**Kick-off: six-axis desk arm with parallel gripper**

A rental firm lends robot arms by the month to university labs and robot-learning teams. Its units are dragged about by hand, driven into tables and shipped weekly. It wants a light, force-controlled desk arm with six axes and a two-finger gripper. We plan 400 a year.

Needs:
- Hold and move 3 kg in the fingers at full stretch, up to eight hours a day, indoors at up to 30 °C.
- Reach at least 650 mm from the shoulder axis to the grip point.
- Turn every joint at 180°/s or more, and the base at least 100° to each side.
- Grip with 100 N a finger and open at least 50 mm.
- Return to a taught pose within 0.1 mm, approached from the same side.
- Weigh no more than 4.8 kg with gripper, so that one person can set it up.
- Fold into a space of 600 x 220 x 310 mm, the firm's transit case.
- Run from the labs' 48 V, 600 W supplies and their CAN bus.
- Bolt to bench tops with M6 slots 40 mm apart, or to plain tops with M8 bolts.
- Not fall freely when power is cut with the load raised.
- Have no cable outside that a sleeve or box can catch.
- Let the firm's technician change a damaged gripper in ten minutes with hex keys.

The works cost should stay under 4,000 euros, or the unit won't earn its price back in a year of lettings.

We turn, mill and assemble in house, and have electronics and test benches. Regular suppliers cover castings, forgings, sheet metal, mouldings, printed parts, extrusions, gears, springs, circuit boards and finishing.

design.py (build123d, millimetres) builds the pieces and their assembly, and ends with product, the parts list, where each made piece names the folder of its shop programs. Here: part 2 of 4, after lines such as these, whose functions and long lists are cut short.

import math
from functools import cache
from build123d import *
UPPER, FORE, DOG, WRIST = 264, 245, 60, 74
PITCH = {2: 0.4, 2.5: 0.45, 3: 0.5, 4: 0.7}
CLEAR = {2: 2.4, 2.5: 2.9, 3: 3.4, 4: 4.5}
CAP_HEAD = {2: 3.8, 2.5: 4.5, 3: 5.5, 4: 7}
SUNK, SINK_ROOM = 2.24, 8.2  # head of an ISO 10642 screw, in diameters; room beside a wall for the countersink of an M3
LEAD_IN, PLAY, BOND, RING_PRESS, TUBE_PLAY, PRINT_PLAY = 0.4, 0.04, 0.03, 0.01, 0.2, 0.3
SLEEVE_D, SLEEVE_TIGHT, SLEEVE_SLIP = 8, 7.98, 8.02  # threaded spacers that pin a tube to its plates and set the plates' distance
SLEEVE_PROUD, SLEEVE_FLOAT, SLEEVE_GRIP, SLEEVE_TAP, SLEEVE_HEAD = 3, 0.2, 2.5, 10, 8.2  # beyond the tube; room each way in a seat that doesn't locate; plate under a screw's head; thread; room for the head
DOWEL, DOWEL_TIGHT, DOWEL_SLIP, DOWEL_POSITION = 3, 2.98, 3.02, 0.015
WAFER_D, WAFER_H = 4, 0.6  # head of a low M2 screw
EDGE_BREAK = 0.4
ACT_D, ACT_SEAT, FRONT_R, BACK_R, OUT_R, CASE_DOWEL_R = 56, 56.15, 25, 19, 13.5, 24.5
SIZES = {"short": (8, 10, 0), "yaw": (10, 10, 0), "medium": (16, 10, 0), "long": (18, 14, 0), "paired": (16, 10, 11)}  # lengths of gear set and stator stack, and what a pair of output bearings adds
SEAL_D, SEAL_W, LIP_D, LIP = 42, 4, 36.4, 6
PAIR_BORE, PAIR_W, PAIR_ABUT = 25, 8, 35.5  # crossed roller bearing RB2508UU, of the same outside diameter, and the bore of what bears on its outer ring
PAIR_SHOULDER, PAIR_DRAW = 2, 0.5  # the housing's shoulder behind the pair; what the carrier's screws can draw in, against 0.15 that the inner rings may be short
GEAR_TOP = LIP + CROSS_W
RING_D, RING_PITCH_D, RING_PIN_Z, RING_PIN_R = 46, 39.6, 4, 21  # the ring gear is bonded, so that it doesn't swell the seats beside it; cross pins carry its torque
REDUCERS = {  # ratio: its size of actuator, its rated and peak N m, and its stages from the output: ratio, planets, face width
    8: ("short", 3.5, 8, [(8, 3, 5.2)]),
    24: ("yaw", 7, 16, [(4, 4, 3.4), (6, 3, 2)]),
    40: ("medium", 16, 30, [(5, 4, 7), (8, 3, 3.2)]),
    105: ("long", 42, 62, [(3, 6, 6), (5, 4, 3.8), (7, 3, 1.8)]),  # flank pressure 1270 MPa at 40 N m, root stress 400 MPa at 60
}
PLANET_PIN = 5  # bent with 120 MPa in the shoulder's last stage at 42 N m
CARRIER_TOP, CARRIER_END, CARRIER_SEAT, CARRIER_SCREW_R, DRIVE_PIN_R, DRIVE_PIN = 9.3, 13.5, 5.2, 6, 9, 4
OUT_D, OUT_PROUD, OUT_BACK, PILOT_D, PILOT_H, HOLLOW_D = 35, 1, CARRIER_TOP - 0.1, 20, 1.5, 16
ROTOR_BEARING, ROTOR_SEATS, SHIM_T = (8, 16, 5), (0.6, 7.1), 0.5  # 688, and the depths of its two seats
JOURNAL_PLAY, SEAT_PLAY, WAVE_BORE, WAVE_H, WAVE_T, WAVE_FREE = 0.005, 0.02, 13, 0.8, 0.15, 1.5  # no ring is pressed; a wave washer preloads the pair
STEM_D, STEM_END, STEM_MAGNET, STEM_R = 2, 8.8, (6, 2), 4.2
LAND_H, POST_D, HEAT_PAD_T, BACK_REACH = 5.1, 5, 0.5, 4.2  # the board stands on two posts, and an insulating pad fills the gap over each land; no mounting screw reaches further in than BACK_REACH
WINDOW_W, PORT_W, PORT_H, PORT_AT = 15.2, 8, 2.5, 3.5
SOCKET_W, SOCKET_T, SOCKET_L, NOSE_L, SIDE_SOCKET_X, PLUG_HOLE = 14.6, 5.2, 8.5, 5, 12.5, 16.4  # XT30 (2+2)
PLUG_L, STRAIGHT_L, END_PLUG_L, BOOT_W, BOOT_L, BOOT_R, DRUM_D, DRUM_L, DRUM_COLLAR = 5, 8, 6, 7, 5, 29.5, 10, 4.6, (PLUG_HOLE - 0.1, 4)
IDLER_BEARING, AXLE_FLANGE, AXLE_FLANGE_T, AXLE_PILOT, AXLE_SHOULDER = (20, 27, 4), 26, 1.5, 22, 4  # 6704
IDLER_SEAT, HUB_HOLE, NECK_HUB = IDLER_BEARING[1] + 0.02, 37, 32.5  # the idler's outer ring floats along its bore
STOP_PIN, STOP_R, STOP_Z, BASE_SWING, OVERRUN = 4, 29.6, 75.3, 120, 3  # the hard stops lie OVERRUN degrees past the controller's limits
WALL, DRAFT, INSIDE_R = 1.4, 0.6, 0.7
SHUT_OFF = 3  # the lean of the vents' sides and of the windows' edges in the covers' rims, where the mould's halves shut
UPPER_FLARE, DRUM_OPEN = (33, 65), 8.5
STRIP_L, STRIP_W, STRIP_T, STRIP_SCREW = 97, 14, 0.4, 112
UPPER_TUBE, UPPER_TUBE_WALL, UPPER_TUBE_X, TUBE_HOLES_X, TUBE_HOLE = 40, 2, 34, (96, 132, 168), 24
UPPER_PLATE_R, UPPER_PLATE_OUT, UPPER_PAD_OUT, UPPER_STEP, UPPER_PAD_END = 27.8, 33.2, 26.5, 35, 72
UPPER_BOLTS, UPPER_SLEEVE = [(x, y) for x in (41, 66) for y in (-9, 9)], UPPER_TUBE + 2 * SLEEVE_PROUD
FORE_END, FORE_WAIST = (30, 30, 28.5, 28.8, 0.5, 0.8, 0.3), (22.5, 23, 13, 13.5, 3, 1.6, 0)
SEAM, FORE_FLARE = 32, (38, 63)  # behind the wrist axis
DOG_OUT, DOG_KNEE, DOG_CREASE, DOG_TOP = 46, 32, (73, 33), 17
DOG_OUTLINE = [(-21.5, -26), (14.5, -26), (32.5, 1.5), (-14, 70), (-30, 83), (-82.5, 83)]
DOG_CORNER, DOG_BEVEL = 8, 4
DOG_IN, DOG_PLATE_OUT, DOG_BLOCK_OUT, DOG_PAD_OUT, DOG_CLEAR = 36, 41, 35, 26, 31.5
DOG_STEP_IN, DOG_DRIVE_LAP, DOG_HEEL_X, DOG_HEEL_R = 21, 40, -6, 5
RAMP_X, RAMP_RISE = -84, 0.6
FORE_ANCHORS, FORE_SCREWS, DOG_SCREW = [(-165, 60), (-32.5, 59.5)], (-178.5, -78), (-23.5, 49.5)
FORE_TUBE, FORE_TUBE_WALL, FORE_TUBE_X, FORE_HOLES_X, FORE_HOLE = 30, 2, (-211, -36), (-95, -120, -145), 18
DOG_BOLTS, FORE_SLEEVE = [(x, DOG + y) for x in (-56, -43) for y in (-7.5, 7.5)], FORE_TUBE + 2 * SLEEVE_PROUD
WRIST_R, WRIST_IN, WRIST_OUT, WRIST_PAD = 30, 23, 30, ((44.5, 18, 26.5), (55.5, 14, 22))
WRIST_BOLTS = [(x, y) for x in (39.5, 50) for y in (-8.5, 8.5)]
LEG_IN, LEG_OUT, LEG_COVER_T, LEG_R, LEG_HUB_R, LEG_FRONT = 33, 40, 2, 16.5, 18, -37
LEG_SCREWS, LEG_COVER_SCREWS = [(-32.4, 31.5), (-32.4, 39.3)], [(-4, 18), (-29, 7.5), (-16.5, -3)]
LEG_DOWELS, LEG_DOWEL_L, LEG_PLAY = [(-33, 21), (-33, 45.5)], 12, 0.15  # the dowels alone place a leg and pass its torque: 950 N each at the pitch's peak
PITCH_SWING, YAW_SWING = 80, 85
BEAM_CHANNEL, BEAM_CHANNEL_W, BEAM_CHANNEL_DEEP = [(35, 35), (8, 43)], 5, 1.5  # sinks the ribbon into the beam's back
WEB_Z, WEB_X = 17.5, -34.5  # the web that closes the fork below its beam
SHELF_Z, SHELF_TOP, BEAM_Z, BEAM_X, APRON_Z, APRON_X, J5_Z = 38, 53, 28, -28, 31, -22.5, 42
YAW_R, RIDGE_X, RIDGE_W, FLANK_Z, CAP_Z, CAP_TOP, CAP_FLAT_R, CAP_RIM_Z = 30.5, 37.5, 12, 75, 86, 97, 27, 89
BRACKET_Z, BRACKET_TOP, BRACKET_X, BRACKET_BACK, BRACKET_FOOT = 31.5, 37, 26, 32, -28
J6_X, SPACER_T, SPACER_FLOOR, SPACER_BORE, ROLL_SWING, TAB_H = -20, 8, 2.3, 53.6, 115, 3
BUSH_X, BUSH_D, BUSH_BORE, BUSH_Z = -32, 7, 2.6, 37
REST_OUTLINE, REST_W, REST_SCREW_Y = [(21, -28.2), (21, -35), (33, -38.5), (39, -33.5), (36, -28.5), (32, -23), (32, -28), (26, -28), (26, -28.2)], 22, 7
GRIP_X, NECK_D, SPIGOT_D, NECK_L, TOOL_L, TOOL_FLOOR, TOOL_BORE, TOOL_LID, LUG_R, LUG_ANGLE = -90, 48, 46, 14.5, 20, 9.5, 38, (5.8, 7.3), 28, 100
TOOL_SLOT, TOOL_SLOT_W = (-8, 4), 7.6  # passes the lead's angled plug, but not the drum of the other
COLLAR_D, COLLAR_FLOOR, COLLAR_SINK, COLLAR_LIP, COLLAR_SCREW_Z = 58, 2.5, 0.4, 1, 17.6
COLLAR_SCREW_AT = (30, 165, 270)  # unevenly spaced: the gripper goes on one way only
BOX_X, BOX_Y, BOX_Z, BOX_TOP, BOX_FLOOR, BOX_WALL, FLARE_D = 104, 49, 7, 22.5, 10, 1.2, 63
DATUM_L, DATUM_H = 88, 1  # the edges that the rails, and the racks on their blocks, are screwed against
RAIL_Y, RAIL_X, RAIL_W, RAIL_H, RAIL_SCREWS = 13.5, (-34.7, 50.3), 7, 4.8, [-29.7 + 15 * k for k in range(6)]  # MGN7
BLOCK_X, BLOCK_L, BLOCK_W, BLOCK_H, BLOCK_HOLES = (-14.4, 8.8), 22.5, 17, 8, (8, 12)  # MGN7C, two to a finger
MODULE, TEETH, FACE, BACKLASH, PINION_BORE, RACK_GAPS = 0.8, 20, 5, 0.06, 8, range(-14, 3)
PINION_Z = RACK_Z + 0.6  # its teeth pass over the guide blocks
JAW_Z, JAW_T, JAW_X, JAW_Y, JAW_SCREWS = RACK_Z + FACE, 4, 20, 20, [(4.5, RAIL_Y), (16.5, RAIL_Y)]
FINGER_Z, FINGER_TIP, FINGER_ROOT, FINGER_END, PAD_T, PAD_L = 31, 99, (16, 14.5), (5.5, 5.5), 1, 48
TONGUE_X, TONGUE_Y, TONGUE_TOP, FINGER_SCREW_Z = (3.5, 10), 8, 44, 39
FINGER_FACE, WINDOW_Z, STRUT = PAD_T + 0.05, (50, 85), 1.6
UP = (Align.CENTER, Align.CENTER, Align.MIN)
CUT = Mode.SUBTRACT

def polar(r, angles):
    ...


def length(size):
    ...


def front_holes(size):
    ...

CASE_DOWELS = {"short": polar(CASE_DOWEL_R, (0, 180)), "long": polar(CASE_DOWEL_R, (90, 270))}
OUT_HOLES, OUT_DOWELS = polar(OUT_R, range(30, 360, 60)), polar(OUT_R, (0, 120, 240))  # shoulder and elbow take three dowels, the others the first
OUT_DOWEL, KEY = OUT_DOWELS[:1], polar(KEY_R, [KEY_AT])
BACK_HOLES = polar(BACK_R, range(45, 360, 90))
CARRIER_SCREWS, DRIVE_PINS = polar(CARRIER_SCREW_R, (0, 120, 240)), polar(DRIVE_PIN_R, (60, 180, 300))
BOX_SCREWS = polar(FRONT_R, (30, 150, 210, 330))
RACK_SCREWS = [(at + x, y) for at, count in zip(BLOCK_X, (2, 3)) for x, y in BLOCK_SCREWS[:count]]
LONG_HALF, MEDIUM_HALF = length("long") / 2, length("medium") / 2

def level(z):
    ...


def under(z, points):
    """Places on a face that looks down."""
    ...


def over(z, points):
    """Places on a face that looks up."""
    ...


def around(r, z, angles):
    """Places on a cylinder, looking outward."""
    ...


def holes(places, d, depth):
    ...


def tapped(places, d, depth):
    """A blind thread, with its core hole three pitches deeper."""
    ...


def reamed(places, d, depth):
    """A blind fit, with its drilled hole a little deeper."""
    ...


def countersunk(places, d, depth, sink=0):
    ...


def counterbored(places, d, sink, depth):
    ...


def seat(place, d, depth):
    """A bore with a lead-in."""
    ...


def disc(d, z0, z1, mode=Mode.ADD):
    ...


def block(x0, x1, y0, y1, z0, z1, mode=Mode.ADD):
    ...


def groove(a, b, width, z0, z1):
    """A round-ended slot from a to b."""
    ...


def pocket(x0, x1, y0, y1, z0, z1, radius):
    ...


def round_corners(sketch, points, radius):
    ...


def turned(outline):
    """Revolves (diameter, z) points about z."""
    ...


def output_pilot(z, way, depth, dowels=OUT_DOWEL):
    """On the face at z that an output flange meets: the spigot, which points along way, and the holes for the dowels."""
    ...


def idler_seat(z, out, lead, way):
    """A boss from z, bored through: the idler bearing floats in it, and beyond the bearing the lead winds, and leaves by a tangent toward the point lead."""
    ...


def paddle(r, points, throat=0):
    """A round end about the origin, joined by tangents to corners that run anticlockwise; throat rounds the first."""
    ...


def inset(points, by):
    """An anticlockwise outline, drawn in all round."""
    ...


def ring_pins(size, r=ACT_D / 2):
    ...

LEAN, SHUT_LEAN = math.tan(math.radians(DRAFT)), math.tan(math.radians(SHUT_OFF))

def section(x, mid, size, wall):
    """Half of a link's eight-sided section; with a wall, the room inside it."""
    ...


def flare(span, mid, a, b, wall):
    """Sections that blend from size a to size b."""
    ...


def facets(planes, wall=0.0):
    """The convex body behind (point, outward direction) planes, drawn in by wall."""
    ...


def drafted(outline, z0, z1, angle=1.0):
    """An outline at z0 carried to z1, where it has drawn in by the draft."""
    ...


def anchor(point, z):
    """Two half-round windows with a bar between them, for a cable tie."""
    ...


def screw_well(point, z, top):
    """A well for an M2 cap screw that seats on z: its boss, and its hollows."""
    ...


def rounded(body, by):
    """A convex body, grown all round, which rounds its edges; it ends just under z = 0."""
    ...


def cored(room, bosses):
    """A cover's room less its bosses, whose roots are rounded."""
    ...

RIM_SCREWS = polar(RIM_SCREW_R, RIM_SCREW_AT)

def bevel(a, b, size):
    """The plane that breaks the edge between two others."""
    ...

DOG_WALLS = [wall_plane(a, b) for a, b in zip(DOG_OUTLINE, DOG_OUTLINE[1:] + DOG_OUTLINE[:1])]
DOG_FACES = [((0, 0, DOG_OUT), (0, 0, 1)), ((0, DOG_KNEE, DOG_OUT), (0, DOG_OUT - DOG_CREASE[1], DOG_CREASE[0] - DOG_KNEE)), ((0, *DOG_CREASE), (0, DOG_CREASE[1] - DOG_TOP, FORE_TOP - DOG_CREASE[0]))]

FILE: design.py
def dog_side(wall):
    """The dog-leg's side: round corners, a bevel all round, and faces that lean in toward the top."""
    outline, back = inset(DOG_OUTLINE, wall * math.hypot(1, LEAN) - LEAN), DOG_WALLS[2]
    with BuildPart() as part:
        with BuildSketch(level(-1)) as plan:
            Polygon(*outline, align=None)
            round_corners(plan, outline[:3], DOG_CORNER - wall)
        extrude(amount=DOG_OUT - wall + 1, taper=DRAFT)
        chamfer([e for e in part.edges().group_by(Axis.Z)[-1] if e.center().Y < DOG], DOG_BEVEL - 0.6 * wall)
        for point, way in (*DOG_FACES[1:], *(bevel(face, back, 0.7 * DOG_BEVEL) for face in DOG_FACES[1:])):
            way = Vector(way).normalized()
            split(bisect_by=Plane(Vector(point) - way * wall, z_dir=way), keep=Keep.BOTTOM)
        if not wall:
            split(bisect_by=Plane.XY, keep=Keep.TOP)
    return part.part


@cache
def fore_body(wall):
    top, front = DOG_WALLS[-2:]
    radius = INSIDE_R * bool(wall)
    side = dog_side(wall + radius)
    w, h, knee, crown = FORE_WAIST[:4]
    low = (RAMP_X, DOG - h, crown)
    belly = (Vector(RAMP_X, DOG - knee, w) - Vector(low)).cross(Vector(-53, DOG_CLEAR, 37) - Vector(low)) * -1
    brow = (RAMP_X, DOG + knee, w), (-RAMP_RISE, (w - crown) / (h - knee), 1)
    ramp = facets([((RAMP_X, 0, w), (-RAMP_RISE, 0, 1)), (low, belly), ((RAMP_X + 4, DOG - h, 0), (-0.2, -1, LEAN)), top, brow, DOG_FACES[2], ((RAMP_X - 12, 0, 0), (-1, 0, 0)),
                   (Vector(front[0]) - front[1] * (2.5 + 2 * wall), front[1] * -1)], wall + radius)
    inner = [rounded(body, radius) if wall else body for body in (ramp, side)]
    start, span = SEAM + 0.3 - FORE, (FORE_FLARE[0] - FORE, FORE_FLARE[1] - FORE - 1.5 * radius)  # inside, the waist runs on past the root of the front boss
    with BuildPart() as part:
        loft(flare(span, DOG, FORE_END, FORE_WAIST, wall))
        extrude(section(span[0], DOG, FORE_END, wall), span[0] - start, dir=(-1, 0, 0))
        split(bisect_by=Plane((start + wall, 0, 0), z_dir=(1, 0, -LEAN)), keep=Keep.TOP)
        if wall:
            fillet([e for e in part.faces().sort_by(Axis.X)[0].edges() if e.center().Z > 0], radius)
        extrude(section(span[1], DOG, FORE_WAIST, wall), -span[1] - 48, dir=(1, 0, 0))
        for body in inner:
            add(body)
    return part.part


def lean_height(y):
    """How far out the leaning face of the dog-leg is at y."""
    return DOG_OUT - (y - DOG_KNEE) * (DOG_OUT - DOG_CREASE[1]) / (DOG_CREASE[0] - DOG_KNEE)


@cache
def fore_cover_features():
    (x, y, _), lean = DOG_WALLS[-1]
    ahead = Vector(lean.X, lean.Y)
    elbow = facets([((0, 0, DOG_IN), (0, 0, 1)), ((0, 33.6, DOG_IN), (0, 1, SHUT_LEAN)), (Vector(x, y, DOG_IN) + ahead * 0.1, ahead + Vector(0, 0, SHUT_LEAN))], 0.01)
    back = facets([((0, 0, DOG_IN - 0.8), (0, 0, 1)), ((0, 39, DOG_IN - 0.8), (0, 0.32, 1)), ((0, 67, 26.2), (0, 1.3, 1)), ((0, 75.3, 0), (0, 1, SHUT_LEAN)), ((-30, 0, 0), (-1, 0, 0)), ((0, 20, 0), (0, -1, 0))], 0.01)
    tail, half, out = WRIST_PAD[0]
    wrist = drafted([(-FORE, DOG - half - 2.5), (tail - FORE, DOG - half - 2.5), (tail - FORE, DOG + half + 2.5), (-FORE, DOG + half + 2.5)], -1, out + 0.3, SHUT_OFF)
    waist = FORE_WAIST[0]
    wells = [screw_well((FORE_SCREWS[0], DOG), FORE_TUBE / 2, waist + 2), screw_well((FORE_SCREWS[1], DOG), FORE_TUBE / 2, waist + 9), screw_well(DOG_SCREW, DOG_BLOCK_OUT, DOG_OUT)]
    outside = [*anchor(FORE_ANCHORS[0], waist), *anchor(FORE_ANCHORS[1], lean_height(FORE_ANCHORS[1][1])), *(h for _, hollows in wells for h in hollows)]
    return cored(fore_body(WALL), [boss for boss, _ in wells]), [elbow, back, wrist], outside


def make_left_forearm_cover():
    skin, (room, notches, outside) = fore_body(0), fore_cover_features()
    with BuildPart() as part:
        add(skin)
        add(room, mode=CUT)
        for notch in notches:
            add(notch, mode=CUT)
        add(outside, mode=CUT)
    return part.part


def make_right_forearm_cover():
    left = make_left_forearm_cover()
    with BuildPart() as part:
        add(left)
        mirror(about=Plane.XY, mode=Mode.REPLACE)
    return part.part


def make_elbow_cover():
    """Closes the back of the dog-leg; its spigot sits in the forearm tube, where two spacers pass through it."""
    back, half = DOG_WALLS[2], FORE_TUBE / 2 - FORE_TUBE_WALL - PRINT_PLAY
    face = Vector(back[0]) - back[1] * (WALL + 0.3)
    bounds = [((0, DOG_CLEAR, 0), (0, -1, 0)), ((0, 0, DOG_IN - 0.3 + WALL + 0.3), (0, 0, 1))]
    room = facets([*DOG_WALLS[2:5], *DOG_FACES[1:], *(bevel(side, back, 0.7 * DOG_BEVEL) for side in DOG_FACES[1:]), ((7.6, 0, 0), (1, -0.12, 0)), ((0, DOG_CLEAR - WALL - 0.3, 0), (0, -1, 0)), bounds[1]], WALL + 0.3)
    with BuildPart() as part:
        add(room)
        split(bisect_by=Plane(face - back[1] * 4, z_dir=back[1]), keep=Keep.TOP)
        block(-60, 0, 75.5, 90, -40, 40, CUT)  # blunts the edge that lies under the forearm covers
        with BuildSketch(Plane.YZ.offset(FORE_TUBE_X[1] - 15)):
            with Locations((DOG, 0)):
                RectangleRounded(2 * half, 2 * half, 1.5)
                RectangleRounded(2 * half - 2.4, 2 * half - 2.4, 0.3, mode=CUT)
        stem = extrude(amount=53, mode=Mode.PRIVATE)
        add(split(stem, Plane(face - back[1] * 3, z_dir=back[1]), Keep.BOTTOM, mode=Mode.PRIVATE))
        split(bisect_by=Plane.XY, keep=Keep.TOP)
        holes(over(half, DOG_BOLTS[2:]), SLEEVE_D + 2 * PRINT_PLAY, half)
        mirror(about=Plane.XY)
    return part.part


# ================================================================ frames of the links
def make_tube(size, wall, x0, x1, drilled):
    with BuildPart() as part:
        with BuildSketch(Plane.YZ.offset(x0)):
            Rectangle(size, size)
            Rectangle(size - 2 * wall, size - 2 * wall, mode=CUT)
        extrude(amount=x1 - x0)
        for d, places in drilled.items():
            holes(places, d, wall)
    return part.part


def both_walls(size, points):
    return over(size / 2, points) + under(-size / 2, points)


def both_ends(points):
    return points + [(UPPER - x, y) for x, y in points]


STRIP_SCREWS = both_ends([(STRIP_SCREW, 0)])
FORE_BOLTS = [(x, y - DOG) for x, y in DOG_BOLTS] + [(x - FORE, y) for x, y in WRIST_BOLTS]
UPPER_TUBE_HOLES = {SLEEVE_TIGHT: both_walls(UPPER_TUBE, both_ends(UPPER_BOLTS)), TUBE_HOLE: both_walls(UPPER_TUBE, [(x, 0) for x in TUBE_HOLES_X]), 2: both_walls(UPPER_TUBE, STRIP_SCREWS)}
FORE_TUBE_HOLES = {SLEEVE_TIGHT: both_walls(FORE_TUBE, FORE_BOLTS), FORE_HOLE: both_walls(FORE_TUBE, [(x, 0) for x in FORE_HOLES_X]), 2: both_walls(FORE_TUBE, [(x, 0) for x in FORE_SCREWS])}


def head_seat(tube):
    return tube / 2 + SLEEVE_PROUD + SLEEVE_GRIP


def sleeve_seats(tube, points):
    """In the face of a plate beside a tube: one round seat, a slot that points at it from across the diagonal, and two seats with room all round; the screws' heads are sunk from behind."""
    face, deep = tube / 2 + TUBE_PLAY, SLEEVE_PROUD - TUBE_PLAY
    first, slotted, fitted, last = points
    seat(under(face, [fitted])[0], SLEEVE_SLIP, deep)
    holes(under(face, [first, last]), SLEEVE_D + 2 * SLEEVE_FLOAT, deep)
    toward = Plane((*slotted, face), x_dir=Vector(fitted) - Vector(slotted), z_dir=(0, 0, 1))
    for wider, depth, taper in ((0, deep, 0), (2 * LEAD_IN, LEAD_IN, 45)):
        with BuildSketch(toward) as slot:
            SlotCenterToCenter(2 * SLEEVE_FLOAT, SLEEVE_SLIP + wider)
        extrude(slot.sketch, depth, taper=taper, mode=CUT)
    holes(over(head_seat(tube), points), CLEAR[4], SLEEVE_GRIP)
    holes(under(head_seat(tube), points), SLEEVE_HEAD, 6)


def plug_pocket(back):
    """In a plate on an actuator's back: room for the side plug, and a wall that keeps it in."""
    pocket(SIDE_SOCKET_X + 4, SIDE_SOCKET_X + SOCKET_L + PLUG_L + BOOT_L + 0.4, -WINDOW_W / 2, WINDOW_W / 2, 0, back, 2.4)


def make_upper_tube():
    return make_tube(UPPER_TUBE, UPPER_TUBE_WALL, UPPER_TUBE_X, UPPER - UPPER_TUBE_X, UPPER_TUBE_HOLES)


def make_forearm_tube():
    return make_tube(FORE_TUBE, FORE_TUBE_WALL, *FORE_TUBE_X, FORE_TUBE_HOLES)


def upper_plate():
    """A disc on the actuator's end, cranked in to a pad whose lips guide the tube. Its straight edges back the cover where the folded arm rests on the turntable."""
    half, edge = UPPER_TUBE / 2, UPPER_PLATE_R
    shape = paddle(edge, [(UPPER_FLARE[0], -edge), (41, -22.5), (47, -14.5), (UPPER_PAD_END, -14.5), (UPPER_PAD_END, 14.5), (47, 14.5), (41, 22.5), (UPPER_FLARE[0], edge)])
    with BuildPart() as part:
        with BuildSketch(level(half - 2)) as plan:
            add(shape)
            round_corners(plan, [(47, -14.5), (47, 14.5)], 6.5)
            round_corners(plan, [(UPPER_PAD_END, -14.5), (UPPER_PAD_END, 14.5)], 5)
        extrude(amount=UPPER_PLATE_OUT - half + 2)
        chamfer(part.edges().group_by(Axis.Z)[-1], EDGE_BREAK)  # clears the cover's rounded corner
        block(UPPER_STEP, 80, -30, 30, UPPER_PAD_OUT, 40, CUT)
        block(-30, 24, -30, 30, 0, LONG_HALF, CUT)
        disc(ACT_SEAT, 0, LONG_HALF, CUT)
        block(0, 80, -half - TUBE_PLAY, half + TUBE_PLAY, 0, half + TUBE_PLAY, CUT)
        block(41, 80, -30, 30, 0, half + TUBE_PLAY, CUT)
        pocket(47.5, 60, -9, 9, 0, UPPER_PAD_OUT, 4)
        sleeve_seats(UPPER_TUBE, UPPER_BOLTS)
        holes(over(UPPER_PLATE_OUT, RIM_SCREWS), 2, UPPER_PLATE_OUT - LONG_HALF)
    return part.part


UPPER_HEAD_SEAT = UPPER_PLATE_OUT - 1.7


def make_upper_drive_plate():
    blank = upper_plate()
    with BuildPart() as part:
        add(blank)
        disc(HUB_HOLE, 0, UPPER_PLATE_OUT, CUT)
        holes(over(UPPER_PLATE_OUT, front_holes("long")), CLEAR[3], UPPER_PLATE_OUT - LONG_HALF)
        for x, y in front_holes("long"):
            groove((x, y), (1.15 * x, 1.15 * y), 6.2, UPPER_HEAD_SEAT, UPPER_PLATE_OUT)
        holes(over(UPPER_PLATE_OUT, CASE_DOWELS["long"]), DOWEL_SLIP, UPPER_PLATE_OUT - LONG_HALF)
    return part.part


BACK_GRIP = 6 - BACK_REACH  # of a plate under the heads of four M3x6


def axle_seat(face, out):
    """In a plate on an actuator's back: the seat of the idler axle and four screw holes."""
    disc(AXLE_FLANGE + 0.4, face, face + AXLE_FLANGE_T, CUT)
    disc(AXLE_PILOT, face, out, CUT)
    counterbored(over(out, BACK_HOLES), 3, out - face - BACK_GRIP, out - face)


def make_upper_idler_plate():
    blank = upper_plate()
    with BuildPart() as part:
        add(blank)
        axle_seat(LONG_HALF, UPPER_PLATE_OUT)
        plug_pocket(LONG_HALF)
    return part.part


def dog_leg(crank_in=DOG_PAD_OUT + 4, lap=None):
    """A web beside the elbow, cranked in above the upper arm to a pad with a ledge for the tube. Behind the tube the crank reaches in to crank_in; the web laps it up to lap."""
    half, outline = FORE_TUBE / 2, inset(DOG_OUTLINE, 2.9)
    end, crank = FORE_TUBE_X[1], DOG_CLEAR + 6
    with BuildPart() as part:
        with BuildSketch(level(half - 2.5)) as plan:
            Polygon(*outline, align=None)
            Polygon((-90, 90), (-90, DOG + half - 1), (end, DOG + half - 1), (end, 54), (-17, 54), (DOG_HEEL_X, crank), (40, crank - 23), (40, 90), align=None, mode=CUT)
            round_corners(plan, [*outline[:3], (end, 54), (DOG_HEEL_X, crank)], DOG_CORNER - 2.5)
        extrude(amount=DOG_PLATE_OUT - half + 2.5)
        block(-90, 40, -30, DOG_CLEAR, 0, DOG_IN, CUT)
        block(-90, 40, -30, DOG - half - 4, 0, DOG_STEP_IN, CUT)
        block(end, 40, -30, 90, 0, crank_in, CUT)
        block(-90, 40, DOG - half - TUBE_PLAY, 90, 0, half + TUBE_PLAY, CUT)
        block(-90, 40, lap or crank, 90, DOG_BLOCK_OUT, 50, CUT)
        block(DOG_HEEL_X, 40, -30, 90, 0, DOG_IN, CUT)
        with BuildSketch(level(DOG_PAD_OUT)):
            with Locations((end + 4, DOG - 12)):
                RectangleRounded(70, 50, 3.2, align=(Align.MAX, Align.MIN))
        extrude(amount=DOG_PLATE_OUT, mode=CUT)
        tapped(over(DOG_BLOCK_OUT, [DOG_SCREW]), 2, 6)
        sleeve_seats(FORE_TUBE, DOG_BOLTS)
    return part.part


DOG_POCKETS = [((-34, 23), (-26, 9), 12), ((-34, 25), (-3, 25), 10)]  # ends and width
DOG_LEAD, DOG_BOSS_OUT = (-28, 37), 43.4


def make_drive_dog_leg():
    """It passes all the elbow's torque, so its web is solid, and its crank is full behind the tube and ends in a round heel."""
    face, blank = LONG_HALF + OUT_PROUD, dog_leg(DOG_STEP_IN, DOG_DRIVE_LAP)
    with BuildPart() as part:
        add(blank)
        fillet(part.edges().filter_by(Axis.Z).sort_by_distance((DOG_HEEL_X, DOG_CLEAR, DOG_STEP_IN))[0], DOG_HEEL_R)
        disc(OUT_D, face, DOG_IN)
        output_pilot(face, -1, 4.5, OUT_DOWELS)
        disc(HOLLOW_D, face + 1, DOG_PLATE_OUT, CUT)
        countersunk(over(DOG_PLATE_OUT, OUT_HOLES), 3, DOG_PLATE_OUT - face)
    return part.part


def make_idler_dog_leg():
    blank = dog_leg()
    with BuildPart() as part:
        add(blank)
        idler_seat(LONG_HALF + AXLE_SHOULDER, DOG_BOSS_OUT, DOG_LEAD, -1)
        for ends in DOG_POCKETS:
            groove(*ends, DOG_IN + 1.2, DOG_PLATE_OUT)
        mirror(about=Plane.XY, mode=Mode.REPLACE)
    return part.part


# ================================================================ wrist
def wrist_plate(zero_hole):
    half = FORE_TUBE / 2
    with BuildPart() as part:
        with BuildSketch(level(WRIST_IN)):
            Circle(WRIST_R)
            Rectangle(SEAM - 0.2, 2 * WRIST_R, align=(Align.MIN, Align.CENTER))
        extrude(amount=WRIST_OUT - WRIST_IN)
        chamfer(part.edges().group_by(Axis.Z)[-1].sort_by(Axis.X)[:-1], 1)
        (lip_end, lip, lip_out), (end, tongue, tongue_out) = WRIST_PAD
        with BuildSketch(level(half - 2.5)) as pad:
            with Locations((23, 0)):
                for x, y in ((SEAM - 0.2, lip + 2.2), (lip_end, lip), (end, tongue)):
                    Rectangle(x - 23, 2 * y, align=(Align.MIN, Align.CENTER))
            round_corners(pad, [(x, j * y) for x, y in ((SEAM - 0.2, lip), (lip_end, tongue)) for j in (-1, 1)], 2.1)
        extrude(amount=lip_out - half + 2.5)
        block(lip_end, 60, -30, 30, tongue_out, WRIST_OUT, CUT)
        block(0, 60, -half - TUBE_PLAY, half + TUBE_PLAY, 0, half + TUBE_PLAY, CUT)
        sleeve_seats(FORE_TUBE, WRIST_BOLTS)
        disc(ACT_SEAT, 0, MEDIUM_HALF, CUT)
        holes(over(WRIST_OUT, polar(FRONT_R, [zero_hole])), 2.1, WRIST_OUT - MEDIUM_HALF)  # for the zeroing pin
    return part.part


def make_wrist_drive_plate():
    blank = wrist_plate(136)
    with BuildPart() as part:
        add(blank)
        disc(HUB_HOLE + 1, 0, WRIST_OUT, CUT)
        countersunk(over(WRIST_OUT, front_holes("medium")), 3, WRIST_OUT - MEDIUM_HALF)
    return part.part


def make_wrist_idler_plate():
    blank = wrist_plate(225)
    with BuildPart() as part:
        add(blank)
        axle_seat(MEDIUM_HALF, WRIST_OUT)
        plug_pocket(MEDIUM_HALF)
        mirror(about=Plane.XY, mode=Mode.REPLACE)
    return part.part


LEG_CORNERS = [(LEG_FRONT, SHELF_TOP), (LEG_FRONT, 4), (-29.5, 4)]


def yoke_leg(dowel_hole):
    knee, front, ledge = (LEG_FRONT, BEAM_Z - 1), LEG_FRONT + LEG_PLAY, SHELF_Z - LEG_PLAY
    shape = paddle(LEG_R, [(front, SHELF_TOP - LEG_PLAY), (front, ledge), (LEG_FRONT - 8, ledge), (LEG_FRONT - 8, SHELF_Z - 1), knee, *LEG_CORNERS[1:]])
    with BuildPart() as part:
        with BuildSketch(level(LEG_IN)) as plan:
            add(shape)
            round_corners(plan, [knee], 6)
        extrude(amount=LEG_OUT - LEG_IN)
        groove((front - 3, ledge + 3), (front - 1.25, ledge + 1.25), 3.6, LEG_IN, LEG_OUT)  # relief for the shelf's corner
        countersunk(over(LEG_OUT, LEG_SCREWS), 3, LEG_OUT - LEG_IN)
        holes(over(LEG_OUT, LEG_DOWELS), dowel_hole, LEG_OUT - LEG_IN)
    return part.part


def make_drive_leg():
    face, blank = MEDIUM_HALF + OUT_PROUD, yoke_leg(DOWEL_TIGHT)
    with BuildPart() as part:
        add(blank)
        disc(2 * LEG_HUB_R, face, LEG_OUT)
        output_pilot(face, -1, 4.5)
        counterbored(over(LEG_OUT, OUT_HOLES), 3, 4.5, LEG_OUT - face)
        for x, y in OUT_HOLES[:1] + OUT_HOLES[4:]:  # the heads' pockets break out at the hub's rim
            groove((x, y), (1.4 * x, 1.4 * y), 6.4, LEG_OUT - 2, LEG_OUT)
        disc(HOLLOW_D, face + 1, LEG_OUT, CUT)  # pockets under the lid
        groove((-25, 13), (-19.5, 23.5), 12, LEG_IN + 1.5, LEG_OUT)
    return part.part


LEG_DUCT = [(-17, 23), (-26.5, 35.4)]


def make_idler_leg():
    blank = yoke_leg(DOWEL_SLIP)
    with BuildPart() as part:
        add(blank)
        idler_seat(MEDIUM_HALF + AXLE_SHOULDER, LEG_OUT, LEG_DUCT[0], 1)
        groove(*LEG_DUCT, 6, LEG_IN, LEG_OUT)  # for the lead
        tapped(over(LEG_OUT, LEG_COVER_SCREWS), 2, 4.6)
        mirror(about=Plane.XY, mode=Mode.REPLACE)
    return part.part


def make_leg_lid():
    plan = paddle(LEG_R, LEG_CORNERS)
    with BuildPart() as part:
        extrude(plan, LEG_COVER_T)
    return part.part


def make_leg_cover():
    lid = make_leg_lid()
    with BuildPart() as part:
        add(lid)
        countersunk(over(LEG_COVER_T, LEG_COVER_SCREWS), 2, LEG_COVER_T)
        mirror(about=Plane.XY, mode=Mode.REPLACE)
    return part.part


SHELF_BACK, SHELF_TAP = WRIST + LEG_FRONT, 8
SHELF_THREADS, SHELF_DOWELS = ([Pos(WRIST + x, j * LEG_IN, z) * Rot(-90 * j, 0, 0) for x, z in points for j in (-1, 1)] for points in (LEG_SCREWS, LEG_DOWELS))
STOP_ANGLE = math.radians(PITCH_SWING + OVERRUN)
STOP_FACE = [(WRIST - (WRIST_R - z * math.cos(STOP_ANGLE)) / math.sin(STOP_ANGLE), z) for z in (WEB_Z, BEAM_Z)]
YAW_STOP_ANGLE = math.radians(YAW_SWING + OVERRUN)
YAW_STOP_LUG = [(APRON_X - 1, 14), *[((y * math.cos(YAW_STOP_ANGLE) - OUT_D / 2) / math.sin(YAW_STOP_ANGLE), y) for y in (14, 28)], (APRON_X - 1, 28)]
BEAM_THREADS, BEAM_TAP = [Pos(WRIST + BEAM_X, j * 13, 36) * Rot(0, 90, 0) for j in (-1, 1)], 4.5  # for a camera lead's clip

def make_yoke_shelf():
    """Its origin is where the yaw and roll axes cross."""
    wide, beam = LEG_OUT + LEG_COVER_T, WRIST + BEAM_X
    plan, ridged = paddle(YAW_R, [(SHELF_BACK, -wide), (SHELF_BACK, wide)]), yaw_plan(0, False)
    with BuildPart() as part:
        extrude(Pos(0, 0, SHELF_Z) * plan, SHELF_TOP - SHELF_Z)
        with BuildSketch(Plane.XZ):
            Polygon((SHELF_BACK, WEB_Z), (WRIST + WEB_X, WEB_Z), (WRIST + WEB_X, BEAM_Z), (beam, BEAM_Z), (beam, SHELF_TOP - beam + SHELF_BACK + 0.5), (SHELF_BACK + 0.5, SHELF_TOP), (SHELF_BACK, SHELF_TOP), align=None)
        extrude(amount=LEG_IN, both=True)
        with BuildSketch(Plane.XZ.offset(WRIST_IN), Plane.XZ.offset(-LEG_IN)):  # lugs that take the lower dowels, and land flat on the wrist plates as the pitch's stop
            Polygon((SHELF_BACK, WEB_Z), *STOP_FACE, (SHELF_BACK, BEAM_Z), align=None)
        extrude(amount=LEG_IN - WRIST_IN)
        fillet([e for e in part.edges().filter_by(Axis.Z) if math.dist((e.center().X, abs(e.center().Y)), (WRIST + WEB_X, WRIST_IN)) < 0.1], 3.3)
        with BuildSketch(level(APRON_Z)):
            add(ridged)
            split(bisect_by=Plane.YZ.offset(APRON_X), keep=Keep.BOTTOM)
        extrude(amount=SHELF_TOP - APRON_Z)
        with BuildSketch(level(APRON_Z)):  # lugs on which the roll bracket's sides land flat, as the yaw's stops
            for j in (-1, 1):
                Polygon(*[(x, j * y) for x, y in YAW_STOP_LUG][::j], align=None)
            Circle(YAW_R, mode=Mode.INTERSECT)
        extrude(amount=SHELF_Z + 1 - APRON_Z)
        seat(Pos(0, 0, SHELF_TOP), ACT_SEAT, SHELF_TOP - J5_Z)
        disc(HUB_HOLE, SHELF_Z, J5_Z, CUT)
        countersunk(under(SHELF_Z, front_holes("yaw")), 3, J5_Z - SHELF_Z)
        for x, y in front_holes("yaw")[2:4]:
            groove((x, y), (x + 4, y), SINK_ROOM, APRON_Z, SHELF_Z)
        groove((BUSH_X, 0), (APRON_X + 1, 0), BUSH_D + PLAY, APRON_Z, SHELF_TOP)  # ways for the leads
        groove((YAW_R - 2, 0), (SHELF_BACK - 2, 0), 8, J5_Z - 2, SHELF_TOP)
        groove((SHELF_BACK - 2, 0), (beam + 2, 8), 8, J5_Z - 2, SHELF_TOP)
        with BuildSketch(Plane.YZ.offset(beam)):
            SlotCenterPoint(tuple((Vector(BEAM_CHANNEL[0]) + Vector(BEAM_CHANNEL[1])) / 2)[:2], BEAM_CHANNEL[1], BEAM_CHANNEL_W)
        extrude(amount=-BEAM_CHANNEL_DEEP, mode=CUT)
        for j in (-1, 1):  # lightened from below
            groove((21.5, j * 29.5), (29.5, j * 26), 10, SHELF_Z, SHELF_TOP - 2)
        tapped(SHELF_THREADS, 3, SHELF_TAP)
        reamed(SHELF_DOWELS, DOWEL_TIGHT, LEG_DOWEL_L / 2)
        tapped(BEAM_THREADS, 3, BEAM_TAP)
    return part.part


def yaw_plan(by=0.0, flanks=True):
    """A circle with a ridge fore and aft, and flanks from the one to the others."""
    with BuildSketch() as sketch:
        Circle(YAW_R - by)
        Rectangle(2 * (RIDGE_X - by), RIDGE_W - 2 * by)
        if flanks:
            add(paddle(YAW_R - by, [(RIDGE_X - by, by / 2 - RIDGE_W / 2), (RIDGE_X - by, RIDGE_W / 2 - by / 2)]))
            mirror(about=Plane.YZ)
        else:
            fillet([v for v in sketch.vertices() if abs(v.X) < YAW_R and 1 < abs(v.Y) < RIDGE_W], 3.2)
    return sketch.sketch


J5_BACK = J5_Z + length("yaw")
SNAP_Z, CAP_WALL, BEAD, YAW_BLEND = CAP_Z + 2.6, 1, 0.45, 3


def make_yaw_cover():
    low, high, spigot, room = yaw_plan(0, False), yaw_plan(), yaw_plan(CAP_WALL + PRINT_PLAY), yaw_plan(2.2, False)
    wide = LEG_OUT + LEG_COVER_T
    shelf = paddle(YAW_R, [(SHELF_BACK, -wide), (SHELF_BACK, wide)])
    with BuildPart() as blend:  # where it stands on the shelf
        with BuildSketch(Plane.XZ):
            with Locations((YAW_R - 1, SHELF_TOP)):
                Rectangle(YAW_BLEND + 0.5, YAW_BLEND + 0.6, align=Align.MIN)
            with Locations((YAW_R + YAW_BLEND - 0.05, SHELF_TOP + YAW_BLEND + 0.6)):
                Circle(YAW_BLEND, mode=CUT)
        revolve(axis=Axis.Z)
        extrude(Pos(0, 0, SHELF_TOP) * shelf, 2 * YAW_BLEND, mode=Mode.INTERSECT)
        split(bisect_by=Plane.YZ.offset(-2), keep=Keep.TOP)
    with BuildPart() as part:
        extrude(Pos(0, 0, SHELF_TOP) * low, FLANK_Z - SHELF_TOP)
        add(blend.part)
        extrude(Pos(0, 0, FLANK_Z) * high, CAP_Z - FLANK_Z)
        extrude(Pos(0, 0, CAP_Z) * spigot, J5_BACK + 2 - CAP_Z)
        for j in (-1, 1):  # the cap's beads catch in these windows, and a blade goes into the notch under each
            block(-6, 6, *sorted((j * (YAW_R - 3), j * YAW_R)), CAP_Z, SNAP_Z + 0.1, CUT)
            block(-2.5, 2.5, *sorted((j * (YAW_R - 1.2), j * YAW_R)), CAP_Z - 0.8, CAP_Z, CUT)
        extrude(Pos(0, 0, SHELF_TOP) * room, J5_BACK - SHELF_TOP, mode=CUT)
        with BuildSketch(Plane.XZ):
            with BuildLine():
                Polyline((RIDGE_X + 1, 100), (RIDGE_X + 1, CAP_Z + 1), (RIDGE_X - 1.2, CAP_Z + 1), (YAW_R - 0.8, J5_BACK + 2), (YAW_R - 0.8, 100), close=True)
            make_face()
        revolve(axis=Axis.Z, mode=CUT)
        for i in (-1, 1):
            block(*sorted((i * (YAW_R - 4), i * RIDGE_X)), -3.8, 3.8, CAP_Z, J5_BACK + 2, CUT)
        countersunk(over(J5_BACK + 2, BACK_HOLES), 3, 2)
    return part.part


def cap_cone(by):
    fall = (CAP_TOP - CAP_RIM_Z) / (RIDGE_X - CAP_FLAT_R)
    return [(0, CAP_Z), (2 * (RIDGE_X + 1), CAP_Z), (2 * (RIDGE_X + 1), CAP_RIM_Z - fall - 1.25 * by), (2 * CAP_FLAT_R - by * 0.66, CAP_TOP - by), (0, CAP_TOP - by)]


def make_yaw_cap():
    outer, inner = yaw_plan(), yaw_plan(CAP_WALL)
    with BuildPart() as room:
        turned(cap_cone(1.3))
        extrude(Pos(0, 0, CAP_Z) * inner, CAP_TOP - CAP_Z, mode=Mode.INTERSECT)
    with BuildPart() as part:
        turned(cap_cone(0))
        fillet(part.edges().group_by(Axis.Z)[-1], 2)
        extrude(Pos(0, 0, CAP_Z) * outer, CAP_TOP - CAP_Z, mode=Mode.INTERSECT)
        add(room.part, mode=CUT)
        with BuildSketch(Plane.XZ):  # beads with a lead-in below and a 45 degree catch above, which lets go to a hand's pull
            tip, foot = YAW_R - CAP_WALL - PRINT_PLAY - BEAD, YAW_R - CAP_WALL + 0.1
            Polygon((foot, SNAP_Z - BEAD + foot - tip), (tip, SNAP_Z - BEAD), (tip, SNAP_Z - BEAD - 0.3), (foot, CAP_Z + 0.2), align=None)
        bead = revolve(axis=Axis.Z, revolution_arc=20, mode=Mode.PRIVATE)
        add([Rot(0, 0, a) * bead for a in (80, 260)])
    return part.part


BRACKET_SCREWS = [Pos(BRACKET_BACK, y, z) * Rot(0, 90, 0) for y, z in BACK_HOLES]
REST_SCREWS, REST_TAP = [((BRACKET_X + BRACKET_BACK) / 2, j * REST_SCREW_Y) for j in (-1, 1)], 5.8


def make_roll_bracket():
    face, half = J5_Z - OUT_PROUD, OUT_D / 2
    with BuildPart() as part:
        with BuildSketch(level(BRACKET_Z)):
            Circle(half)
            Rectangle(BRACKET_BACK, OUT_D, align=(Align.MIN, Align.CENTER))
        extrude(amount=BRACKET_TOP - BRACKET_Z)
        block(BRACKET_X, BRACKET_BACK, -half, half, BRACKET_FOOT, BRACKET_Z)
        fillet([e for e in part.edges().filter_by(Axis.Y) if math.dist((e.center().X, e.center().Z), (BRACKET_X, BRACKET_Z)) < 0.1], 4.3)
        disc(OUT_D, BRACKET_TOP, face)
        output_pilot(face, 1, 4.5)
        disc(HOLLOW_D, BRACKET_Z + 3.5, face + PILOT_H, CUT)
        countersunk(under(BRACKET_Z, OUT_HOLES), 3, face - BRACKET_Z)
        countersunk(BRACKET_SCREWS, 3, BRACKET_BACK - BRACKET_X)
        tapped(under(BRACKET_FOOT, REST_SCREWS), 2.5, REST_TAP)
    return part.part


SPACER_SCREWS = polar(FRONT_R, (90, 270))


def make_roll_spacer():
    """A cup on the roll actuator's front, in which the gripper's lead winds; its tab stops the tool flange's lug."""
    tab = 180 - LUG_ANGLE / 2 - ROLL_SWING - OVERRUN
    with BuildPart() as part:
        disc(ACT_D, 0, SPACER_T)
        chamfer(part.edges().group_by(Axis.Z)[0], LEAD_IN)
        with BuildSketch(level(SPACER_T)):
            Polygon((0, 0), *polar(ACT_D, (-tab, tab)), align=None)
            Circle(ACT_D / 2, mode=Mode.INTERSECT)
        extrude(amount=TAB_H)
        disc(SPACER_BORE, SPACER_FLOOR, SPACER_T + TAB_H, CUT)
        disc(OUT_D + 0.6, 0, SPACER_T, CUT)
        block(-ACT_D, -FRONT_R, -3.5, 3.5, SPACER_FLOOR, SPACER_T, CUT)  # the lead comes in here
        holes(over(SPACER_T, SPACER_SCREWS), SINK_ROOM, SPACER_T - SPACER_FLOOR)
        countersunk(over(SPACER_FLOOR, SPACER_SCREWS), 3, SPACER_FLOOR)
    return part.part


REST_SEAT = BRACKET_FOOT - 5


def make_wrist_rest():
    """A foot for the folded wrist, with an eye for a camera lead's tie."""
    with BuildPart() as part:
        with BuildSketch(Plane.XZ):
            Polygon(*REST_OUTLINE, align=None)
        extrude(amount=REST_W / 2, both=True)
        counterbored(under(REST_SEAT - 8, REST_SCREWS), 2.5, 8, 13)
        block(20, 40, -2.5, 2.5, -34.1, -32.2, CUT)
        block(20, BRACKET_X, -BOOT_W / 2 - PRINT_PLAY, BOOT_W / 2 + PRINT_PLAY, -31.3, -20, CUT)  # keeps the roll actuator's lower plug in
    return part.part


# ================================================================ gripper
TOOL_OUTLINE = [(0, -PILOT_H), (PILOT_D - PLAY - 2 * LEAD_IN, -PILOT_H), (PILOT_D - PLAY, LEAD_IN - PILOT_H), (PILOT_D - PLAY, 0), (NECK_HUB, 0), (NECK_HUB, TOOL_LID[0]), (SPACER_BORE - 0.6, TOOL_LID[0]),
                (SPACER_BORE - 0.6, TOOL_LID[1]), (2 * LUG_R, TOOL_LID[1]), (2 * LUG_R, NECK_L - 1), (NECK_D, NECK_L - 1), (NECK_D, NECK_L), (SPIGOT_D - PLAY, NECK_L), (SPIGOT_D - PLAY, TOOL_L - LEAD_IN),
                (SPIGOT_D - PLAY - 2 * LEAD_IN, TOOL_L), (TOOL_BORE, TOOL_L), (TOOL_BORE, TOOL_FLOOR), (0, TOOL_FLOOR)]


def make_tool_flange():
    """z = 0 is the roll actuator's output face; -x is down. The gripper's lead winds on its hub, behind its lid, and passes in by a slot.
    The cup holds the lead's service loop, and its floor keeps the gripper's plug in."""
    ends = (180 - LUG_ANGLE / 2, 180 + LUG_ANGLE / 2)
    with BuildPart() as part:
        turned(TOOL_OUTLINE)
        with BuildSketch(level(TOOL_LID[1])) as plan:  # leaves the stop lug
            Polygon((0, 0), *polar(2 * LUG_R, (ends[0], 180, ends[1])), align=None)
            Circle(NECK_D / 2)
            round_corners(plan, polar(NECK_D / 2, ends), 2.7)
        with BuildSketch(level(TOOL_LID[1])) as scrap:
            Circle(LUG_R + 1)
            add(plan.sketch_local, mode=CUT)
        extrude(scrap.sketch, TOOL_L, mode=CUT)
        groove((TOOL_SLOT[0], 0), (-NECK_HUB / 2, 0), TOOL_SLOT_W, -PILOT_H, TOOL_LID[0])
        groove((TOOL_SLOT[0], 0), (TOOL_SLOT[1], 0), TOOL_SLOT_W, -PILOT_H, TOOL_FLOOR)
        holes(over(TOOL_FLOOR, OUT_HOLES), CLEAR[3], TOOL_FLOOR)
        holes(over(TOOL_FLOOR, OUT_DOWEL), DOWEL_SLIP, TOOL_FLOOR)
        holes(around(SPIGOT_D / 2, COLLAR_SCREW_Z, COLLAR_SCREW_AT), 2.5, 6)
    return part.part


COLLAR_FACE = J6_X - OUT_PROUD - GRIP_X - length("short")
COLLAR_OUTLINE = [(PLUG_HOLE + 10, COLLAR_FACE - COLLAR_FLOOR), (SPIGOT_D, COLLAR_FACE - COLLAR_FLOOR), (SPIGOT_D, NECK_L + LEAD_IN), (SPIGOT_D + 2 * LEAD_IN, NECK_L), (COLLAR_D - 2 * LEAD_IN, NECK_L), (COLLAR_D, NECK_L + LEAD_IN),
                  (COLLAR_D, COLLAR_FACE + COLLAR_LIP), (ACT_SEAT, COLLAR_FACE + COLLAR_LIP), (ACT_SEAT, COLLAR_FACE), (PLUG_HOLE + 10, COLLAR_FACE)]


def make_gripper_collar():
    with BuildPart() as part:
        turned(COLLAR_OUTLINE)
        countersunk(under(COLLAR_FACE - COLLAR_FLOOR, BACK_HOLES), 3, COLLAR_FLOOR, COLLAR_SINK)
        countersunk(around(COLLAR_D / 2, COLLAR_SCREW_Z, COLLAR_SCREW_AT), 2.5, 7)
    return part.part


def both(points):
    """Points of one finger's side, and those of the other."""
    return points + [(-x, -y) for x, y in points]


CAMERA_THREADS, CAMERA_TAP = [Pos(x, -BOX_Y / 2, BOX_Z / 2 + 0.5) * Rot(90, 0, 0) for x in (-9, 0, 9)], 3.5  # for a camera bracket


def make_rail_housing():
    with BuildPart() as part:
        turned([(0, 0), (ACT_D - 2, 0), (ACT_D - 2, 1.5), (ACT_D + 1, 1.5), (ACT_D + 1, BOX_Z - 3), (FLARE_D, BOX_Z), (0, BOX_Z)])
        block(-40, 40, -BOX_Y / 2, BOX_Y / 2, 0, BOX_Z, Mode.INTERSECT)
        with BuildSketch(level(BOX_Z)):
            RectangleRounded(BOX_X, BOX_Y, 2.5)
        extrude(amount=BOX_TOP - BOX_Z)
        chamfer(part.edges().group_by(Axis.Z)[-1], 0.6)
        x, y = BOX_X / 2 - BOX_WALL, BOX_Y / 2 - BOX_WALL
        pocket(-x, x, -y, y, BOX_FLOOR + DATUM_H, BOX_TOP, 2.7)
        block(-x, x, -RAIL_Y - RAIL_W / 2, RAIL_Y + RAIL_W / 2, BOX_FLOOR, BOX_TOP, CUT)
        for i in (-1, 1):
            pocket(i * DATUM_L / 2, i * x, -y, y, BOX_FLOOR, BOX_TOP, 2.7)
            pocket(i * 31, i * (x - 3), -7, 7, BOX_Z + 1.2, BOX_FLOOR, 3)
        reamed(under(0, CASE_DOWELS["short"]), DOWEL_SLIP, 4)
        disc(OUT_D + 1, 0, BOX_Z - 1, CUT)
        disc(PINION_BORE + 3, 0, BOX_FLOOR, CUT)
        countersunk(over(BOX_FLOOR, BOX_SCREWS), 3, BOX_FLOOR)
        holes(over(BOX_FLOOR, both([(x, RAIL_Y) for x in RAIL_SCREWS])), 2, BOX_FLOOR)
        tapped(CAMERA_THREADS, 2.5, CAMERA_TAP)
    return part.part


HUB_T = 4
PINION_HUB_OUTLINE = [(0, OUT_PROUD - PILOT_H), (PILOT_D - PLAY - 2 * LEAD_IN, OUT_PROUD - PILOT_H), (PILOT_D - PLAY, OUT_PROUD - PILOT_H + LEAD_IN), (PILOT_D - PLAY, OUT_PROUD), (OUT_D, OUT_PROUD), (OUT_D, OUT_PROUD + HUB_T),
                      (PINION_BORE + 1.4, OUT_PROUD + HUB_T), (PINION_BORE + 1.4, PINION_Z), (PINION_BORE + 0.03, PINION_Z), (PINION_BORE + 0.03, JAW_Z - 0.2 - LEAD_IN), (PINION_BORE + 0.03 - 2 * LEAD_IN, JAW_Z - 0.2), (0, JAW_Z - 0.2)]


def make_pinion_hub():
    with BuildPart() as part:
        turned(PINION_HUB_OUTLINE)
        countersunk(over(OUT_PROUD + HUB_T, OUT_HOLES), 3, HUB_T)
        holes(over(OUT_PROUD + HUB_T, OUT_DOWEL), DOWEL_SLIP, HUB_T)
    return part.part


PITCH_R, PRESSURE = MODULE * TEETH / 2, math.radians(20)
PINION_W = round(JAW_Z - 0.2 - PINION_Z, 1)


def make_pinion():
    base, root, tip = PITCH_R * math.cos(PRESSURE), PITCH_R - 1.25 * MODULE, PITCH_R + MODULE
    involute = lambda r: math.tan(a := math.acos(min(base / r, 1))) - a
    half = lambda r: math.degrees((math.pi * MODULE / 2 - BACKLASH) / (2 * PITCH_R) + involute(PITCH_R) - involute(r))
    radii = [base + (tip - base) * k / 4 for k in range(5)]
    with BuildPart() as part:
        with BuildSketch():
            with BuildLine():
                for k in range(TEETH):
                    at = lambda r, way, k=k: polar(r, [360 * k / TEETH + way * half(r)])[0]
                    for way in (-1, 1):
                        Line(at(root, way), at(base, way))
                        Spline([at(r, way) for r in radii])
                    RadiusArc(at(tip, -1), at(tip, 1), -tip)
                    RadiusArc(at(root, 1), at(root, -1, k + 1), -root)
            make_face()
            Circle(PINION_BORE / 2, mode=CUT)
        extrude(amount=PINION_W)
    return part.part


RACK_BACK = RAIL_Y + BLOCK_W / 2 + 1
RACK_OUTLINE = [(-37, PITCH_R - MODULE), (8.5, PITCH_R - MODULE), (8.5, 4.8), (JAW_X, 4.8), (JAW_X, RACK_BACK), (-22, RACK_BACK), (-22, 13), (-37, 13)]


def make_rack_blank():
    with BuildPart() as part:
        with BuildSketch() as plan:
            Polygon(*RACK_OUTLINE, align=None)
            round_corners(plan, [RACK_OUTLINE[4], RACK_OUTLINE[6]], 3.5)
            round_corners(plan, [RACK_OUTLINE[1]], 1.6)
        extrude(amount=FACE)
        block(RACK_OUTLINE[5][0], JAW_X - 3.5, RACK_BACK - 1, RACK_BACK, -DATUM_H, 0)
        counterbored(over(FACE, RACK_SCREWS), 2, 2.2, FACE)
        holes(over(FACE, JAW_SCREWS), 3, FACE)
    return part.part


def make_rack():
    blank, pitch = make_rack_blank(), math.pi * MODULE
    half = lambda depth: pitch / 4 + BACKLASH / 2 - depth * math.tan(PRESSURE)
    with BuildPart() as part:
        add(blank)
        with BuildSketch():
            with Locations([(k * pitch, PITCH_R) for k in RACK_GAPS]):
                Polygon((-half(-MODULE), -MODULE), (half(-MODULE), -MODULE), (half(1.25 * MODULE), 1.25 * MODULE), (-half(1.25 * MODULE), 1.25 * MODULE), align=None)
        extrude(amount=FACE, mode=CUT)
    return part.part


TONGUE_THREAD = [Pos(TONGUE_X[1], 0, FINGER_SCREW_Z) * Rot(0, 90, 0)]
ROOT_THREAD, ROOT_TAP = [Pos(TONGUE_X[1] + 2, 0, JAW_Z + JAW_T) * Rot(0, 90, 0)], 7  # its screw takes the clip of a fingertip sensor's lead


def make_finger_carrier():
    with BuildPart() as part:
        with BuildSketch(level(JAW_Z)):
            with Locations((JAW_X / 2 + 0.1, 0)):
                RectangleRounded(JAW_X - 0.2, 2 * JAW_Y, 1.5)
        extrude(amount=JAW_T)
        block(TONGUE_X[0] - 2, TONGUE_X[1] + 2, -TONGUE_Y - 2, TONGUE_Y + 2, JAW_Z + JAW_T, FINGER_Z)
        block(*TONGUE_X, -TONGUE_Y, TONGUE_Y, FINGER_Z, TONGUE_TOP)
        block(0, JAW_X, -JAW_Y, PINION_BORE / 2, JAW_Z, JAW_Z + 0.5, CUT)  # clears the pinion and the other rack
        holes(over(JAW_Z + JAW_T, JAW_SCREWS), CLEAR[3], JAW_T)
        pocket(TONGUE_X[1] + 2, 2 * JAW_X, -8.2, 8.2, JAW_Z, JAW_Z + JAW_T, 5.3)
        holes(TONGUE_THREAD, 3, TONGUE_X[1] - TONGUE_X[0])
        tapped(ROOT_THREAD, 3, ROOT_TAP)
    return part.part


def finger_size(z):
    return [a + (b - a) * (z - FINGER_Z) / (FINGER_TIP - FINGER_Z) for a, b in zip(FINGER_ROOT, FINGER_END)]


FINGER_SEAT = TONGUE_X[1] + 2.2


def make_finger_blank():
    """The finger before its sides are tapered."""
    with BuildPart() as part:
        with BuildSketch(Plane.XZ) as side:
            Polygon((FINGER_FACE, FINGER_Z), (FINGER_ROOT[0], FINGER_Z), (FINGER_END[0], FINGER_TIP), (FINGER_FACE, FINGER_TIP), align=None)
            round_corners(side, [(FINGER_END[0], FINGER_TIP)], 4)
            window = [(FINGER_FACE + STRUT, WINDOW_Z[0]), *((finger_size(z)[0] - STRUT, z) for z in WINDOW_Z), (FINGER_FACE + STRUT, WINDOW_Z[1])]
            Polygon(*window, align=None, mode=CUT)
            round_corners(side, window, 1.6)
        extrude(amount=FINGER_ROOT[1], both=True)
        with BuildSketch(Plane.YZ):  # for the carrier's tongue
            with Locations((0, TONGUE_TOP + 3)):
                RectangleRounded(2 * TONGUE_Y + 0.2, 30, 2.7, align=(Align.CENTER, Align.MAX))
        extrude(amount=TONGUE_X[1], mode=CUT)
        counterbored([Pos(20, 0, FINGER_SCREW_Z) * Rot(0, 90, 0)], 3, 20 - FINGER_SEAT, 11)
    return part.part


def make_finger():
    blank = make_finger_blank()
    with BuildPart() as part:
        add(blank)
        with BuildSketch(Plane.YZ):
            Polygon((-FINGER_ROOT[1], FINGER_Z), (FINGER_ROOT[1], FINGER_Z), (FINGER_END[1], FINGER_TIP), (-FINGER_END[1], FINGER_TIP), align=None)
        extrude(amount=FINGER_ROOT[0], mode=Mode.INTERSECT)
    return part.part


def make_finger_pad():
    """Lies in x and y, with y along the finger from its tip."""
    root = finger_size(FINGER_TIP - PAD_L)[1]
    with BuildPart() as part:
        with BuildSketch() as plan:
            Polygon((-FINGER_END[1], 0), (FINGER_END[1], 0), (root, PAD_L), (-root, PAD_L), align=None)
            fillet(plan.vertices(), 1)
        extrude(amount=PAD_T)
    return part.part


# ================================================================ bought parts
def ring(d, bore, z0, z1):
    with BuildPart() as part:
        disc(d, z0, z1)
        if bore:
            disc(bore, z0, z1, CUT)
    return part.part


def screw(standard, d, long):
    with BuildPart() as part:
        if standard == "ISO10642":
            top, head = 0, [(SUNK * d, 0), (d, (1 - SUNK) * d / 2)]
        elif standard == "ISO7380":
            top, head = 0.55 * d, [(0.9 * d, 0.55 * d), (1.7 * d, 0.24 * d), (1.9 * d, 0.08 * d), (1.9 * d, 0), (d, 0)]
        else:
            top, head = d, [(CAP_HEAD[d] - 0.2 * d, d), (CAP_HEAD[d], 0.9 * d), (CAP_HEAD[d], 0), (d, 0)]
        if standard == "wafer":
            top, head = WAFER_H, [(WAFER_D - 0.4, WAFER_H), (WAFER_D, WAFER_H - 0.2), (WAFER_D, 0), (d, 0)]
        turned([(0, top), *head, (d, 0.12 * d - long), (0.76 * d, -long), (0, -long)])
        with BuildSketch(level(top)):
            RegularPolygon(d * (0.4 if standard == "ISO4762" else 0.33), 6, major_radius=False)
        extrude(amount=-0.45 * d, mode=CUT)
    return part.part


def pin(d, long):
    with BuildPart() as part:
        disc(d, 0, long)
        chamfer(part.edges().filter_by(GeomType.CIRCLE), d / 10)
    return part.part


def spacer(long):
    with BuildPart() as part:
        disc(SLEEVE_D, 0, long)
        chamfer(part.edges().filter_by(GeomType.CIRCLE), 0.2)
        disc(4 - PITCH[4], 0, long, CUT)
        holes(over(long, [(0, 0)]) + under(0, [(0, 0)]), 4, SLEEVE_TAP)
    return part.part


def wave_washer():
    """Three waves, at its working height."""
    rims = [Edge.make_spline([Vector(x, y, (WAVE_H - WAVE_T) * (1 + math.cos(k * math.pi / 4)) / 2) for k, (x, y) in enumerate(polar(d / 2, range(0, 360, 15)))], periodic=True, parameters=list(range(25)))
            for d in (WAVE_BORE, ROTOR_BEARING[1] - 0.2)]
    with BuildPart() as part:
        add(Solid.extrude(Face.make_surface_from_curves(*rims), (0, 0, WAVE_T)))
    return part.part


def output_seal():
    with BuildPart() as part:
        turned([(SEAL_D, 0), (SEAL_D, -SEAL_W), (SEAL_D - 2, -SEAL_W), (SEAL_D - 2, -1), (OUT_D + 3, -1), (OUT_D + 1.6, -3.3), (OUT_D, -2.8), (OUT_D + 1, 0)])
    return part.part


def gear_stages(ratio):
    """From the output: where each stage's planets begin and end, their number, and the pitch diameters of planet and sun."""
    size, *_, stages = REDUCERS[ratio]
    spare = GEAR_TOP + SIZES[size][0] - CARRIER_END - sum(width for *_, width in stages) - 0.15
    top = -CARRIER_END - 0.15
    for step_down, planets, width in stages:
        sun = RING_PITCH_D / (step_down - 1)
        yield top, top - width, planets, (RING_PITCH_D - sun) / 2, sun
        top -= width + (spare - 0.15) / max(len(stages) - 1, 1)


def reducer_carrier(ratio):
    """The output carrier with its three drive pins."""
    stages = list(gear_stages(ratio))
    pin_circle = sum(stages[0][3:])
    with BuildPart() as part:
        disc(PAIR_BORE - PLAY, -GEAR_TOP, -CARRIER_TOP)
        disc(max(OUT_D - 1.4, pin_circle + PLANET_PIN + 0.4), -CARRIER_END, -GEAR_TOP)
        for (top, foot, planets, planet, sun), before in zip(stages, stages[1:] + [None]):
            with Locations(*over(foot, polar((sun + planet) / 2, [60 + 360 * k / planets for k in range(planets)]))):
                Cylinder(planet / 2 - 0.1, top - foot, align=UP)
                Cylinder(PLANET_PIN / 2, top - foot + 0.15, align=UP)
            if before:
                disc(sun - 0.2, foot - 0.15, top + 0.15)
                disc(OUT_D - 4.5, before[0] + 0.15, foot - 0.15)
        with Locations(*over(-CARRIER_TOP, DRIVE_PINS)):
            Cylinder(DRIVE_PIN / 2, 4, align=UP)
        holes(over(-CARRIER_TOP, CARRIER_SCREWS), 3, CARRIER_END - CARRIER_TOP)
        disc(STEM_D + BOND, -CARRIER_END, -CARRIER_TOP, CUT)
        disc(STEM_D + 0.4, stages[-1][1], -CARRIER_END, CUT)
    return part.part


def reducer_ring(size):
    """The base's ends just beyond its planets, behind the housing's shoulder."""
    gears, _, second = SIZES[size]
    span = (-GEAR_TOP - second - gears, -GEAR_TOP - second - PAIR_SHOULDER * bool(second))
    with BuildPart() as part:
        disc(RING_D, *span)
        disc(RING_PITCH_D, *span, CUT)
        holes(ring_pins(size), DOWEL_SLIP, ACT_D / 2 - RING_PIN_R)
    return part.part
